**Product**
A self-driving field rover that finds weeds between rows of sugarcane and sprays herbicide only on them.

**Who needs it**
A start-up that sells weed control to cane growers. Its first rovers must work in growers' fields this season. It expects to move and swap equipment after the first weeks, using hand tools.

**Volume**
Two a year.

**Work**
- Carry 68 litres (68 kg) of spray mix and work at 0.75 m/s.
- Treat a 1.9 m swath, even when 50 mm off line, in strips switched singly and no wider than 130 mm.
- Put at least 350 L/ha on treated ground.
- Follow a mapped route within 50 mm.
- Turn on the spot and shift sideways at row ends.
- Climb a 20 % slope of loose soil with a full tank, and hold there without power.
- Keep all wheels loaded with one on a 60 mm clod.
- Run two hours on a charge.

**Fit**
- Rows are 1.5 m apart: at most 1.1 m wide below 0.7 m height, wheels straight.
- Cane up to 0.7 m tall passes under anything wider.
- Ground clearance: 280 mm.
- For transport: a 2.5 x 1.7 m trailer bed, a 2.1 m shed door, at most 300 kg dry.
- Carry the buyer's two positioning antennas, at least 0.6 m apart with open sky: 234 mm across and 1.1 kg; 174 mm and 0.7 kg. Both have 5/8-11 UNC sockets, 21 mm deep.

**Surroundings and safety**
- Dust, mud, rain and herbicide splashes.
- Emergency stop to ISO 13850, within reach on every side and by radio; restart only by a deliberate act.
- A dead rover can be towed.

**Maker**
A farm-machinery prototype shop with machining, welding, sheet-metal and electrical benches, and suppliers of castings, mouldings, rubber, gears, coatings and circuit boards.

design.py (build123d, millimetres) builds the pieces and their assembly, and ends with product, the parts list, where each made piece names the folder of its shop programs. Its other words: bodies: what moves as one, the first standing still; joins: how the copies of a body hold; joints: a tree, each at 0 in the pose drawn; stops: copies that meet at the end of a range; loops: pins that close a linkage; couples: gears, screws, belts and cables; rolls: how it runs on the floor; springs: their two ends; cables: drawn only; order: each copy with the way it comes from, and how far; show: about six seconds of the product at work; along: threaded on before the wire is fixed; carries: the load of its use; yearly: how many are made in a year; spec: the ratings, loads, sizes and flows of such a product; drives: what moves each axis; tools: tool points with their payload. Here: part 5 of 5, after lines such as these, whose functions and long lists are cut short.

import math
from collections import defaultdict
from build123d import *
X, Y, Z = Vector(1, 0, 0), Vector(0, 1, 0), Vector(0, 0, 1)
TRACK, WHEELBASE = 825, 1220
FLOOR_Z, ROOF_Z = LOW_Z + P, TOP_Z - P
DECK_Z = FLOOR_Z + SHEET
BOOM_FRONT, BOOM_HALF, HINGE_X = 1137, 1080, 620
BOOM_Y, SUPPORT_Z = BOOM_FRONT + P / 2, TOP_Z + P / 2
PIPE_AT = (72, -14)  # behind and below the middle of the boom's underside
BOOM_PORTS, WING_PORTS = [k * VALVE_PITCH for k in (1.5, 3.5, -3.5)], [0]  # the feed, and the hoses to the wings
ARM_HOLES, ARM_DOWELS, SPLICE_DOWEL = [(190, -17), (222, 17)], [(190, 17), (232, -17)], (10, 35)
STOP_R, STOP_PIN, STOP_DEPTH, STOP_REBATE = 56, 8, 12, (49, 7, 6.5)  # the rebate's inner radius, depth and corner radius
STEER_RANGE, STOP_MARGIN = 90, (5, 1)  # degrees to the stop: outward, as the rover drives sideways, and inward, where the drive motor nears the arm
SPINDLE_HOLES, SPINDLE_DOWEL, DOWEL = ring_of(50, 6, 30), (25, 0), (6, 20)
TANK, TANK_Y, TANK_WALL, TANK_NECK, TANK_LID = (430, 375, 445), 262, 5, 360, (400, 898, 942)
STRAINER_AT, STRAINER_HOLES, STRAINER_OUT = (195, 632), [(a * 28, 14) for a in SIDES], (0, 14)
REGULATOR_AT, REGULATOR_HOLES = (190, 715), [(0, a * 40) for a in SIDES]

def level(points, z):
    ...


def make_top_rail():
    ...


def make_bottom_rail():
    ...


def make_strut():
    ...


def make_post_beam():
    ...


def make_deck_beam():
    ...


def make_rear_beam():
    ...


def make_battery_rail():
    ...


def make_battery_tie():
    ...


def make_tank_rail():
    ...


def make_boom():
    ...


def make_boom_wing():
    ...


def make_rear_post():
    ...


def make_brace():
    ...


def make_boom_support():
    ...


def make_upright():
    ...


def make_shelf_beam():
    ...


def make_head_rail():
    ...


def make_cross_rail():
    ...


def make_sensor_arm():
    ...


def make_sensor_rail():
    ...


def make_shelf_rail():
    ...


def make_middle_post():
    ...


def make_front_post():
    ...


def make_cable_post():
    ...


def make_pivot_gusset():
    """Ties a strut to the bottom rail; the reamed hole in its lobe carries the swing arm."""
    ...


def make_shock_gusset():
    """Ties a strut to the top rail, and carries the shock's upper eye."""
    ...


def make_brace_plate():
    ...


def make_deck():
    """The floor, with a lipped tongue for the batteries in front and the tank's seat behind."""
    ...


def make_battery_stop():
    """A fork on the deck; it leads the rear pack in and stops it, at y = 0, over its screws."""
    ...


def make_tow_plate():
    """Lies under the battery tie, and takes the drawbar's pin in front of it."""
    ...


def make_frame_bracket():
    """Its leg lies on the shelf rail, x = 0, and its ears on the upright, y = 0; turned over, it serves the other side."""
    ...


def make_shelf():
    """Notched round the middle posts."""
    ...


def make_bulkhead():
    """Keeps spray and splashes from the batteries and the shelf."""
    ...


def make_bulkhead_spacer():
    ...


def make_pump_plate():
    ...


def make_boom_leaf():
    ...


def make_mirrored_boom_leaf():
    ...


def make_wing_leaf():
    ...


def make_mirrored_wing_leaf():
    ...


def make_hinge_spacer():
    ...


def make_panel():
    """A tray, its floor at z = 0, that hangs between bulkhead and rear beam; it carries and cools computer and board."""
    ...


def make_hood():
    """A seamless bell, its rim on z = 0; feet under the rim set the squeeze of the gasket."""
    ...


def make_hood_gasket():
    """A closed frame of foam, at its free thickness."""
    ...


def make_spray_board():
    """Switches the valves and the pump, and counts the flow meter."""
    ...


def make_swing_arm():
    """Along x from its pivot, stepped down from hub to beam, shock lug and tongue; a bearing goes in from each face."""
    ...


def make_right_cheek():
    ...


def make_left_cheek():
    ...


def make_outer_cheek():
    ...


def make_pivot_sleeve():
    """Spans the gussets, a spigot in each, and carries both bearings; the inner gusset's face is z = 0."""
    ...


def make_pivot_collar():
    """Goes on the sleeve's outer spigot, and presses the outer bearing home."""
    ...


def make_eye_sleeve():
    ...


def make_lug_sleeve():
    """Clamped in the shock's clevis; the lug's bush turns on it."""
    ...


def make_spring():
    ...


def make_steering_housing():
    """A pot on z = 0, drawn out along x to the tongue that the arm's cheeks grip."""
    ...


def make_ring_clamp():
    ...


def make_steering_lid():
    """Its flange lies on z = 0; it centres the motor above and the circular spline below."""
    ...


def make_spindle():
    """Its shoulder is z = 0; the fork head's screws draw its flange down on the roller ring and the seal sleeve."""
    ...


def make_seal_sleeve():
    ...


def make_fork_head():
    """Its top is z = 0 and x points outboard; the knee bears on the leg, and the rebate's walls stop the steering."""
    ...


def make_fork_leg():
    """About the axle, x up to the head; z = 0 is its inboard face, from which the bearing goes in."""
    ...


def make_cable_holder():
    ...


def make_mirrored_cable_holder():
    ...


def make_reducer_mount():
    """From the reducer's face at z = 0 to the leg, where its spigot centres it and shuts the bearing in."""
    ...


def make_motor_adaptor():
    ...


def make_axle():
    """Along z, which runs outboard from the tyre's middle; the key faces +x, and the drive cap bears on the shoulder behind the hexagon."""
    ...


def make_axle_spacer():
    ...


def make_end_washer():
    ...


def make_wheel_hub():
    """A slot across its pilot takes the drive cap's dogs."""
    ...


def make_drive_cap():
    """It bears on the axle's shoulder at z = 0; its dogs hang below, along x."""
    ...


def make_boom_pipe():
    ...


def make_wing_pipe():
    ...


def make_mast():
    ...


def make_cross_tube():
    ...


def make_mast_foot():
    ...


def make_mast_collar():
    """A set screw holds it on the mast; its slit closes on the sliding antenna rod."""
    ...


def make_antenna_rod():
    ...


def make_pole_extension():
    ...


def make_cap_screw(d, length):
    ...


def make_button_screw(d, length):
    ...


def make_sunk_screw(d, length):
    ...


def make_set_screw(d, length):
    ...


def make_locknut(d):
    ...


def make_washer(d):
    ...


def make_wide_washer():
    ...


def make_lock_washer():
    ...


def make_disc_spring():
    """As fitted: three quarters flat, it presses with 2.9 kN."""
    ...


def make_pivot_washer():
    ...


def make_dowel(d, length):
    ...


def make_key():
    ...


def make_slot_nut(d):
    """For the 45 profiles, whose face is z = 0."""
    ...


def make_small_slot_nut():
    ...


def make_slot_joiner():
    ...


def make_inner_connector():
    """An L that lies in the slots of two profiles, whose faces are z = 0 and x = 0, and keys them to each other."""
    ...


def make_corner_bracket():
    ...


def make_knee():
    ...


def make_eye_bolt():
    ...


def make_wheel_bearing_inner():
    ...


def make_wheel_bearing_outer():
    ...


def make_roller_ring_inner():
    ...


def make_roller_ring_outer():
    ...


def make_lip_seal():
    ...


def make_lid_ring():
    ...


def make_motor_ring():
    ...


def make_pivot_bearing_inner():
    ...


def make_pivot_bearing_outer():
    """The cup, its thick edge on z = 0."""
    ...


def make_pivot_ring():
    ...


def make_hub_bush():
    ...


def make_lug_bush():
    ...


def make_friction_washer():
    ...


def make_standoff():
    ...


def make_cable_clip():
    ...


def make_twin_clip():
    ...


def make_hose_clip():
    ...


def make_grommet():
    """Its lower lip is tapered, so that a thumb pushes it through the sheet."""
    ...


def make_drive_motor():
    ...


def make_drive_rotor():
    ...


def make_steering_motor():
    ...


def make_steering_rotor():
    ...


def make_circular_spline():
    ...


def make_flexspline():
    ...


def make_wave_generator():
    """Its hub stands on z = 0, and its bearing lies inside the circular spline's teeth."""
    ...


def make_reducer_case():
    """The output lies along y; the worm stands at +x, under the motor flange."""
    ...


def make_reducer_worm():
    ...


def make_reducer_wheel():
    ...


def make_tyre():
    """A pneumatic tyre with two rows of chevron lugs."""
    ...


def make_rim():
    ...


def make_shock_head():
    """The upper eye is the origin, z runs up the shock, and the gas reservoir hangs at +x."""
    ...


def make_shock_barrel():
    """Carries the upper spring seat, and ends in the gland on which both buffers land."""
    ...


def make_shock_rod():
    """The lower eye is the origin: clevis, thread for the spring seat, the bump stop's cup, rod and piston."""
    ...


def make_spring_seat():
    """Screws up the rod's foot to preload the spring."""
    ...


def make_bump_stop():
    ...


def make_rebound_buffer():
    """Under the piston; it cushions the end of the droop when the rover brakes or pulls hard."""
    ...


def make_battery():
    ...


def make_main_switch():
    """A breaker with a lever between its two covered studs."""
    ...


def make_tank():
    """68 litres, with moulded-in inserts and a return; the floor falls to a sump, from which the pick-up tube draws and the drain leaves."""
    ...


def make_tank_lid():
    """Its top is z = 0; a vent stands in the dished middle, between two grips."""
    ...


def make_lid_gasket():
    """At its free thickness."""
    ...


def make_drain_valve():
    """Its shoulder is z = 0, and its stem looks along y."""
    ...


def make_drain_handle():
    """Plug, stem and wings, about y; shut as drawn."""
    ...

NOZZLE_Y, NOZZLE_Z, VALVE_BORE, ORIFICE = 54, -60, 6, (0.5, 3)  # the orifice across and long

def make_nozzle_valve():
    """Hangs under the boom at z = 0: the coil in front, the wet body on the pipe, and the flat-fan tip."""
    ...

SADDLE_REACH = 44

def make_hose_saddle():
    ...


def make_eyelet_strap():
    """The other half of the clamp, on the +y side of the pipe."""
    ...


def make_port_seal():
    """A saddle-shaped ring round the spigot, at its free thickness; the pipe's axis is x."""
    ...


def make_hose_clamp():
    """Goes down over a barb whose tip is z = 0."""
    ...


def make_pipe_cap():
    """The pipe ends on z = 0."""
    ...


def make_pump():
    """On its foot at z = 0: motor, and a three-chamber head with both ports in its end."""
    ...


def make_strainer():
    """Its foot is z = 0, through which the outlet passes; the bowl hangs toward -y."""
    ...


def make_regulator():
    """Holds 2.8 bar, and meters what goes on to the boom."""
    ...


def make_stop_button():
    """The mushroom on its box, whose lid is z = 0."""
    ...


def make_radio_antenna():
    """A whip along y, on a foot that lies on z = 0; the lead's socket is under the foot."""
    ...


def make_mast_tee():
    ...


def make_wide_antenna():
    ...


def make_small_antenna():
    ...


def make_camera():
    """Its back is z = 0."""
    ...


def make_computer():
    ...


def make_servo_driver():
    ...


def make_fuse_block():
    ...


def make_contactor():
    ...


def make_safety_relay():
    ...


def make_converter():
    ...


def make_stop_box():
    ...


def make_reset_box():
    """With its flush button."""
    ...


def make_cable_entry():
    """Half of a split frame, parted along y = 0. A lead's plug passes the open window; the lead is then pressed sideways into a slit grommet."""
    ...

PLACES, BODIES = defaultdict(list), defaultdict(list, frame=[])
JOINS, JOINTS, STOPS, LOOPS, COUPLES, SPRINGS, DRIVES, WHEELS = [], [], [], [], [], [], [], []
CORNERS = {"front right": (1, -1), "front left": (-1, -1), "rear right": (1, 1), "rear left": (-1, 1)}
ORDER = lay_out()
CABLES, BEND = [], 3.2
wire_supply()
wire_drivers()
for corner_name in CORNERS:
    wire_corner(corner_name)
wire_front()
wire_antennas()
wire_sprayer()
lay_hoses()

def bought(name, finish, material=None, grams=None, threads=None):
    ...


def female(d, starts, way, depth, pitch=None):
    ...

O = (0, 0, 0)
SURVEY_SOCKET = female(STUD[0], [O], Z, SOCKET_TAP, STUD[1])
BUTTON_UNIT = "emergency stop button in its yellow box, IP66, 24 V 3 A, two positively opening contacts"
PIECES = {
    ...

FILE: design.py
    "Strainer": bought("suction strainer 13, 100 mesh, with shut-off valve and brass inserts", "#d86420 plastic", "PP", 160, female(6, level(STRAINER_HOLES, 0), Z, 8)),
    "Regulator": bought("pressure regulator 2.8 bar with bypass, flow meter 5 V and brass inserts", "#2c343c plastic", "PP", 350, female(6, level(REGULATOR_HOLES, 0), Z, 8)),
    "Stop button": bought(BUTTON_UNIT, "red plastic", "PA6", 50),
    "Stop box": bought(BUTTON_UNIT, "#f2c200 plastic", "PC", 110),
    "Reset box": bought("reset button in its box, IP66, 24 V 3 A, normally open", "#505050 plastic", "PC", 90),
    "Radio antenna": bought("radio whip antenna 868 MHz, with its foot and coaxial socket", "#1a1a1a plastic", "ASA", 80),
    "Mast tee": bought("tube tee clamp 25.4", "#303030 paint", "aluminium", 110, female(6, [(-13, 0, 0)], -X, 7) + female(6, [(44, 0, 13)], Z, 8)),
    "Wide antenna": bought("RTK GNSS antenna 230, 5/8-11 mount", "#e8e8e8 plastic", "ASA", 1100, SURVEY_SOCKET),
    "Small antenna": bought("RTK GNSS antenna 175, 5/8-11 mount", "#e8e8e8 plastic", "ASA", 700, SURVEY_SOCKET),
    "Camera": bought("sealed colour camera, USB 5 V 2 W", "#1a1a1a plastic", "aluminium", 70, female(8, [O], Z, 12)),
    "Servo driver": bought("sealed two-channel servo driver 48 V, IP67, 60 A peak a channel, CAN, with brake output", "#202428 paint", "aluminium", 550),
    "Computer": bought("fanless vision computer 24 V 30 W, with two-antenna RTK receiver, inertial sensor, two CAN ports and radio", "#202428 paint", "aluminium", 450),
    "Converter": bought("potted DC converter 48 V to 24 V 600 W, IP67", "#202428 paint", "aluminium", 600),
    "Contactor": bought("sealed contactor 48 V 350 A with mirror contact and precharge, coil 24 V 3 W", "black plastic", "PA6", 430),
    "Safety relay": bought("sealed two-channel safety relay 24 V 4 W, category 3, with cross-fault detection, contactor feedback, monitored reset and radio stop receiver", "black plastic", "PC", 320),
    "Fuse block": bought("sealed split-bus fuse box 58 V 200 A, with negative bar, four fuses 80 A and one 15 A", "black plastic", "PA6", 380),
    "Main switch": bought("switchable circuit breaker 58 V 200 A, sealed, surface mount", "black plastic", "PA6", 220),
    "Cable entry": bought("half of a split cable entry frame, with 8 slit grommets and strain relief", "black plastic", "PA6", 35),
}
for piece, words in PIECES.items():
    if "folder" in words:
        words["folder"] = words["folder"] or piece.lower().replace(" ", "_")


def each(joint, angles):
    return {f"{name} {joint}": angle for name, angle in zip(CORNERS, angles)}


SPIN = math.degrees(math.atan2(WHEELBASE, TRACK))
SHOW = [
    {"move": {"roll": 700}, "seconds": 1.6},
    {"move": {"roll": 950, **each("swing", (6, 0, 0, 6))}, "seconds": 0.6},
    {"move": {"roll": 1200, **each("swing", (0, 6, 6, 0))}, "seconds": 0.6},
    {"move": {"roll": 1400, **each("swing", (0, 0, 0, 0))}, "seconds": 0.5},
    {"move": each("steer", (-SPIN, SPIN, SPIN, -SPIN)), "seconds": 0.9},
    {"move": each("steer", (STEER_RANGE, -STEER_RANGE, -STEER_RANGE, STEER_RANGE)), "seconds": 1.6},
    {"move": {**each("steer", (0, 0, 0, 0)), "right wing fold": 110, "left wing fold": 110}, "seconds": 1.2},
]


def copies(piece, shape):
    return [place * shape for place in PLACES[piece]]


if __name__ == "__main__":
    assembly = Compound(children=[
        *copies("Top rail", make_top_rail()),  # Top rail
        *copies("Bottom rail", make_bottom_rail()),  # Bottom rail
        *copies("Strut", make_strut()),  # Strut
        *copies("Post beam", make_post_beam()),  # Post beam
        *copies("Deck beam", make_deck_beam()),  # Deck beam
        *copies("Rear beam", make_rear_beam()),  # Rear beam
        *copies("Battery rail", make_battery_rail()),  # Battery rail
        *copies("Battery tie", make_battery_tie()),  # Battery tie
        *copies("Tank rail", make_tank_rail()),  # Tank rail
        *copies("Boom", make_boom()),  # Boom
        *copies("Boom wing", make_boom_wing()),  # Boom wing
        *copies("Rear post", make_rear_post()),  # Rear post
        *copies("Brace", make_brace()),  # Brace
        *copies("Boom support", make_boom_support()),  # Boom support
        *copies("Upright", make_upright()),  # Upright
        *copies("Shelf beam", make_shelf_beam()),  # Shelf beam
        *copies("Head rail", make_head_rail()),  # Head rail
        *copies("Cross rail", make_cross_rail()),  # Cross rail
        *copies("Sensor arm", make_sensor_arm()),  # Sensor arm
        *copies("Sensor rail", make_sensor_rail()),  # Sensor rail
        *copies("Shelf rail", make_shelf_rail()),  # Shelf rail
        *copies("Middle post", make_middle_post()),  # Middle post
        *copies("Front post", make_front_post()),  # Front post
        *copies("Cable post", make_cable_post()),  # Cable post
        *copies("Pivot gusset", make_pivot_gusset()),  # Pivot gusset
        *copies("Dark pivot gusset", make_pivot_gusset()),  # Dark pivot gusset
        *copies("Shock gusset", make_shock_gusset()),  # Shock gusset
        *copies("Dark shock gusset", make_shock_gusset()),  # Dark shock gusset
        *copies("Brace plate", make_brace_plate()),  # Brace plate
        *copies("Deck", make_deck()),  # Deck
        *copies("Battery stop", make_battery_stop()),  # Battery stop
        *copies("Tow plate", make_tow_plate()),  # Tow plate
        *copies("Shelf", make_shelf()),  # Shelf
        *copies("Frame bracket", make_frame_bracket()),  # Frame bracket
        *copies("Bulkhead", make_bulkhead()),  # Bulkhead
        *copies("Bulkhead spacer", make_bulkhead_spacer()),  # Bulkhead spacer
        *copies("Pump plate", make_pump_plate()),  # Pump plate
        *copies("Knee", make_knee()),  # Knee
        *copies("Boom leaf", make_boom_leaf()),  # Boom leaf
        *copies("Mirrored boom leaf", make_mirrored_boom_leaf()),  # Mirrored boom leaf
        *copies("Wing leaf", make_wing_leaf()),  # Wing leaf
        *copies("Mirrored wing leaf", make_mirrored_wing_leaf()),  # Mirrored wing leaf
        *copies("Hinge spacer", make_hinge_spacer()),  # Hinge spacer
        *copies("Panel", make_panel()),  # Panel
        *copies("Hood", make_hood()),  # Hood
        *copies("Hood gasket", make_hood_gasket()),  # Hood gasket
        *copies("Spray board", make_spray_board()),  # Spray board
        *copies("Swing arm", make_swing_arm()),  # Swing arm
        *copies("Right cheek", make_right_cheek()),  # Right cheek
        *copies("Left cheek", make_left_cheek()),  # Left cheek
        *copies("Outer cheek", make_outer_cheek()),  # Outer cheek
        *copies("Dark outer cheek", make_outer_cheek()),  # Dark outer cheek
        *copies("Dark right cheek", make_right_cheek()),  # Dark right cheek
        *copies("Dark left cheek", make_left_cheek()),  # Dark left cheek
        *copies("Pivot sleeve", make_pivot_sleeve()),  # Pivot sleeve
        *copies("Pivot collar", make_pivot_collar()),  # Pivot collar
        *copies("Eye sleeve", make_eye_sleeve()),  # Eye sleeve
        *copies("Lug sleeve", make_lug_sleeve()),  # Lug sleeve
        *copies("Spring", make_spring()),  # Spring
        *copies("Steering housing", make_steering_housing()),  # Steering housing
        *copies("Dark steering housing", make_steering_housing()),  # Dark steering housing
        *copies("Ring clamp", make_ring_clamp()),  # Ring clamp
        *copies("Steering lid", make_steering_lid()),  # Steering lid
        *copies("Spindle", make_spindle()),  # Spindle
        *copies("Seal sleeve", make_seal_sleeve()),  # Seal sleeve
        *copies("Fork head", make_fork_head()),  # Fork head
        *copies("Fork leg", make_fork_leg()),  # Fork leg
        *copies("Cable holder", make_cable_holder()),  # Cable holder
        *copies("Mirrored cable holder", make_mirrored_cable_holder()),  # Mirrored cable holder
        *copies("Reducer mount", make_reducer_mount()),  # Reducer mount
        *copies("Motor adaptor", make_motor_adaptor()),  # Motor adaptor
        *copies("Axle", make_axle()),  # Axle
        *copies("Axle spacer", make_axle_spacer()),  # Axle spacer
        *copies("End washer", make_end_washer()),  # End washer
        *copies("Wheel hub", make_wheel_hub()),  # Wheel hub
        *copies("Drive cap", make_drive_cap()),  # Drive cap
        *copies("Boom pipe", make_boom_pipe()),  # Boom pipe
        *copies("Wing pipe", make_wing_pipe()),  # Wing pipe
        *copies("Mast", make_mast()),  # Mast
        *copies("Dark mast", make_mast()),  # Dark mast
        *copies("Cross tube", make_cross_tube()),  # Cross tube
        *copies("Mast foot", make_mast_foot()),  # Mast foot
        *copies("Mast collar", make_mast_collar()),  # Mast collar
        *copies("Antenna rod", make_antenna_rod()),  # Antenna rod
        *copies("Dark antenna rod", make_antenna_rod()),  # Dark antenna rod
        *copies("Pole extension", make_pole_extension()),  # Pole extension
        *copies("Button screw M8x12", make_button_screw(8, 12)),  # Button screw M8x12
        *copies("Cap screw M8x50", make_cap_screw(8, 50)),  # Cap screw M8x50
        *copies("Button screw M6x16", make_button_screw(6, 16)),  # Button screw M6x16
        *copies("Button screw M6x25", make_button_screw(6, 25)),  # Button screw M6x25
        *copies("Cap screw M8x100", make_cap_screw(8, 100)),  # Cap screw M8x100
        *copies("Button screw M8x55", make_button_screw(8, 55)),  # Button screw M8x55
        *copies("Button screw M6x10", make_button_screw(6, 10)),  # Button screw M6x10
        *copies("Button screw M6x12", make_button_screw(6, 12)),  # Button screw M6x12
        *copies("Cap screw M6x60", make_cap_screw(6, 60)),  # Cap screw M6x60
        *copies("Cap screw M4x8", make_cap_screw(4, 8)),  # Cap screw M4x8
        *copies("Cap screw M3x6", make_cap_screw(3, 6)),  # Cap screw M3x6
        *copies("Cap screw M4x12", make_cap_screw(4, 12)),  # Cap screw M4x12
        *copies("Button screw M8x20", make_button_screw(8, 20)),  # Button screw M8x20
        *copies("Button screw M8x16", make_button_screw(8, 16)),  # Button screw M8x16
        *copies("Cap screw M8x40", make_cap_screw(8, 40)),  # Cap screw M8x40
        *copies("Set screw M6x12", make_set_screw(6, 12)),  # Set screw M6x12
        *copies("Set screw M8x12", make_set_screw(8, 12)),  # Set screw M8x12
        *copies("Cap screw M12x130", make_cap_screw(12, 130)),  # Cap screw M12x130
        *copies("Cap screw M5x16", make_cap_screw(5, 16)),  # Cap screw M5x16
        *copies("Cap screw M8x20", make_cap_screw(8, 20)),  # Cap screw M8x20
        *copies("Cap screw M6x12", make_cap_screw(6, 12)),  # Cap screw M6x12
        *copies("Cap screw M5x20", make_cap_screw(5, 20)),  # Cap screw M5x20
        *copies("Cap screw M4x16", make_cap_screw(4, 16)),  # Cap screw M4x16
        *copies("Cap screw M5x12", make_cap_screw(5, 12)),  # Cap screw M5x12
        *copies("Button screw M5x16", make_button_screw(5, 16)),  # Button screw M5x16
        *copies("Cap screw M8x25", make_cap_screw(8, 25)),  # Cap screw M8x25
        *copies("Sunk screw M8x20", make_sunk_screw(8, 20)),  # Sunk screw M8x20
        *copies("Sunk screw M8x50", make_sunk_screw(8, 50)),  # Sunk screw M8x50
        *copies("Cap screw M8x80", make_cap_screw(8, 80)),  # Cap screw M8x80
        *copies("Button screw M10x25", make_button_screw(10, 25)),  # Button screw M10x25
        *copies("Cap screw M10x20", make_cap_screw(10, 20)),  # Cap screw M10x20
        *copies("Cap screw M12x90", make_cap_screw(12, 90)),  # Cap screw M12x90
        *copies("Cap screw M10x75", make_cap_screw(10, 75)),  # Cap screw M10x75
        *copies("Cap screw M10x55", make_cap_screw(10, 55)),  # Cap screw M10x55
        *copies("Set screw M6x8", make_set_screw(6, 8)),  # Set screw M6x8
        *copies("Cap screw M6x20", make_cap_screw(6, 20)),  # Cap screw M6x20
        *copies("Locknut M4", make_locknut(4)),  # Locknut M4
        *copies("Locknut M6", make_locknut(6)),  # Locknut M6
        *copies("Locknut M8", make_locknut(8)),  # Locknut M8
        *copies("Locknut M10", make_locknut(10)),  # Locknut M10
        *copies("Locknut M12", make_locknut(12)),  # Locknut M12
        *copies("Washer M8", make_washer(8)),  # Washer M8
        *copies("Washer M10", make_washer(10)),  # Washer M10
        *copies("Washer M12", make_washer(12)),  # Washer M12
        *copies("Slot nut M6", make_slot_nut(6)),  # Slot nut M6
        *copies("Slot nut M8", make_slot_nut(8)),  # Slot nut M8
        *copies("Wide washer", make_wide_washer()),  # Wide washer
        *copies("Lock washer", make_lock_washer()),  # Lock washer
        *copies("Disc spring", make_disc_spring()),  # Disc spring
        *copies("Pivot washer", make_pivot_washer()),  # Pivot washer
        *copies("Inner connector", make_inner_connector()),  # Inner connector
        *copies("Small slot nut", make_small_slot_nut()),  # Small slot nut
        *copies("Slot joiner", make_slot_joiner()),  # Slot joiner
        *copies("Corner bracket", make_corner_bracket()),  # Corner bracket
        *copies("Eye bolt", make_eye_bolt()),  # Eye bolt
        *copies("Stop pin", make_dowel(STOP_PIN, DOWEL[1])),  # Stop pin
        *copies("Splice dowel", make_dowel(*SPLICE_DOWEL)),  # Splice dowel
        *copies("Dowel", make_dowel(*DOWEL)),  # Dowel
        *copies("Key", make_key()),  # Key
        *copies("Friction washer", make_friction_washer()),  # Friction washer
        *copies("Standoff", make_standoff()),  # Standoff
        *copies("Cable clip", make_cable_clip()),  # Cable clip
        *copies("Twin clip", make_twin_clip()),  # Twin clip
        *copies("Hose clip", make_hose_clip()),  # Hose clip
        *copies("Grommet", make_grommet()),  # Grommet
        *copies("Pivot bearing inner", make_pivot_bearing_inner()),  # Pivot bearing inner
        *copies("Pivot bearing outer", make_pivot_bearing_outer()),  # Pivot bearing outer
        *copies("Pivot ring", make_pivot_ring()),  # Pivot ring
        *copies("Hub bush", make_hub_bush()),  # Hub bush
        *copies("Lug bush", make_lug_bush()),  # Lug bush
        *copies("Lip seal", make_lip_seal()),  # Lip seal
        *copies("Lid ring", make_lid_ring()),  # Lid ring
        *copies("Motor ring", make_motor_ring()),  # Motor ring
        *copies("Wheel bearing inner", make_wheel_bearing_inner()),  # Wheel bearing inner
        *copies("Wheel bearing outer", make_wheel_bearing_outer()),  # Wheel bearing outer
        *copies("Roller ring inner", make_roller_ring_inner()),  # Roller ring inner
        *copies("Roller ring outer", make_roller_ring_outer()),  # Roller ring outer
        *copies("Drive motor", make_drive_motor()),  # Drive motor
        *copies("Drive rotor", make_drive_rotor()),  # Drive rotor
        *copies("Steering motor", make_steering_motor()),  # Steering motor
        *copies("Steering rotor", make_steering_rotor()),  # Steering rotor
        *copies("Circular spline", make_circular_spline()),  # Circular spline
        *copies("Flexspline", make_flexspline()),  # Flexspline
        *copies("Wave generator", make_wave_generator()),  # Wave generator
        *copies("Reducer case", make_reducer_case()),  # Reducer case
        *copies("Reducer worm", make_reducer_worm()),  # Reducer worm
        *copies("Reducer wheel", make_reducer_wheel()),  # Reducer wheel
        *copies("Tyre", make_tyre()),  # Tyre
        *copies("Rim", make_rim()),  # Rim
        *copies("Shock head", make_shock_head()),  # Shock head
        *copies("Shock barrel", make_shock_barrel()),  # Shock barrel
        *copies("Shock rod", make_shock_rod()),  # Shock rod
        *copies("Rebound buffer", make_rebound_buffer()),  # Rebound buffer
        *copies("Spring seat", make_spring_seat()),  # Spring seat
        *copies("Bump stop", make_bump_stop()),  # Bump stop
        *copies("Battery", make_battery()),  # Battery
        *copies("Tank", make_tank()),  # Tank
        *copies("Tank lid", make_tank_lid()),  # Tank lid
        *copies("Lid gasket", make_lid_gasket()),  # Lid gasket
        *copies("Drain valve", make_drain_valve()),  # Drain valve
        *copies("Drain handle", make_drain_handle()),  # Drain handle
        *copies("Nozzle valve", make_nozzle_valve()),  # Nozzle valve
        *copies("Hose saddle", make_hose_saddle()),  # Hose saddle
        *copies("Eyelet strap", make_eyelet_strap()),  # Eyelet strap
        *copies("Port seal", make_port_seal()),  # Port seal
        *copies("Hose clamp", make_hose_clamp()),  # Hose clamp
        *copies("Pipe cap", make_pipe_cap()),  # Pipe cap
        *copies("Pump", make_pump()),  # Pump
        *copies("Strainer", make_strainer()),  # Strainer
        *copies("Regulator", make_regulator()),  # Regulator
        *copies("Stop button", make_stop_button()),  # Stop button
        *copies("Stop box", make_stop_box()),  # Stop box
        *copies("Reset box", make_reset_box()),  # Reset box
        *copies("Radio antenna", make_radio_antenna()),  # Radio antenna
        *copies("Mast tee", make_mast_tee()),  # Mast tee
        *copies("Wide antenna", make_wide_antenna()),  # Wide antenna
        *copies("Small antenna", make_small_antenna()),  # Small antenna
        *copies("Camera", make_camera()),  # Camera
        *copies("Servo driver", make_servo_driver()),  # Servo driver
        *copies("Computer", make_computer()),  # Computer
        *copies("Converter", make_converter()),  # Converter
        *copies("Contactor", make_contactor()),  # Contactor
        *copies("Safety relay", make_safety_relay()),  # Safety relay
        *copies("Fuse block", make_fuse_block()),  # Fuse block
        *copies("Main switch", make_main_switch()),  # Main switch

        *copies("Cable entry", make_cable_entry()),  # Cable entry
    ])

product = {
    "name": "Spot-spraying field rover",
    "yearly": 2,
    "pieces": PIECES,
    "bodies": dict(BODIES),
    "joins": JOINS,
    "joints": JOINTS,
    "stops": STOPS,
    "loops": LOOPS,
    "couples": COUPLES,
    "springs": SPRINGS,
    "drives": DRIVES,
    "rolls": {"along": [0, -1, 0], "wheels": WHEELS},
    "cables": CABLES,
    "order": ORDER,
    "show": SHOW,
    "tools": [{"on": "Tank-1", "at": [0, TANK_Y, DECK_Z + TANK[2] / 2], "payload_kg": 68}],
    "carries": [{"on": ["Tank-1"], "newtons": 670}],
    "spec": {
        "grams": 245000,
        "size": [2 * BOOM_HALF, None, 1827],
        "volts": 48,
        "flows": [{"of": "water", "bar": 2.8, "bore": 5, "in": [BOOM_PORTS[0], BOOM_Y + PIPE_AT[0] - SADDLE_REACH + 2, ROOF_Z + PIPE_AT[1]], "out": [0, BOOM_Y + NOZZLE_Y, ROOF_Z + NOZZLE_Z + ORIFICE[1] + 4]}],
    },
}
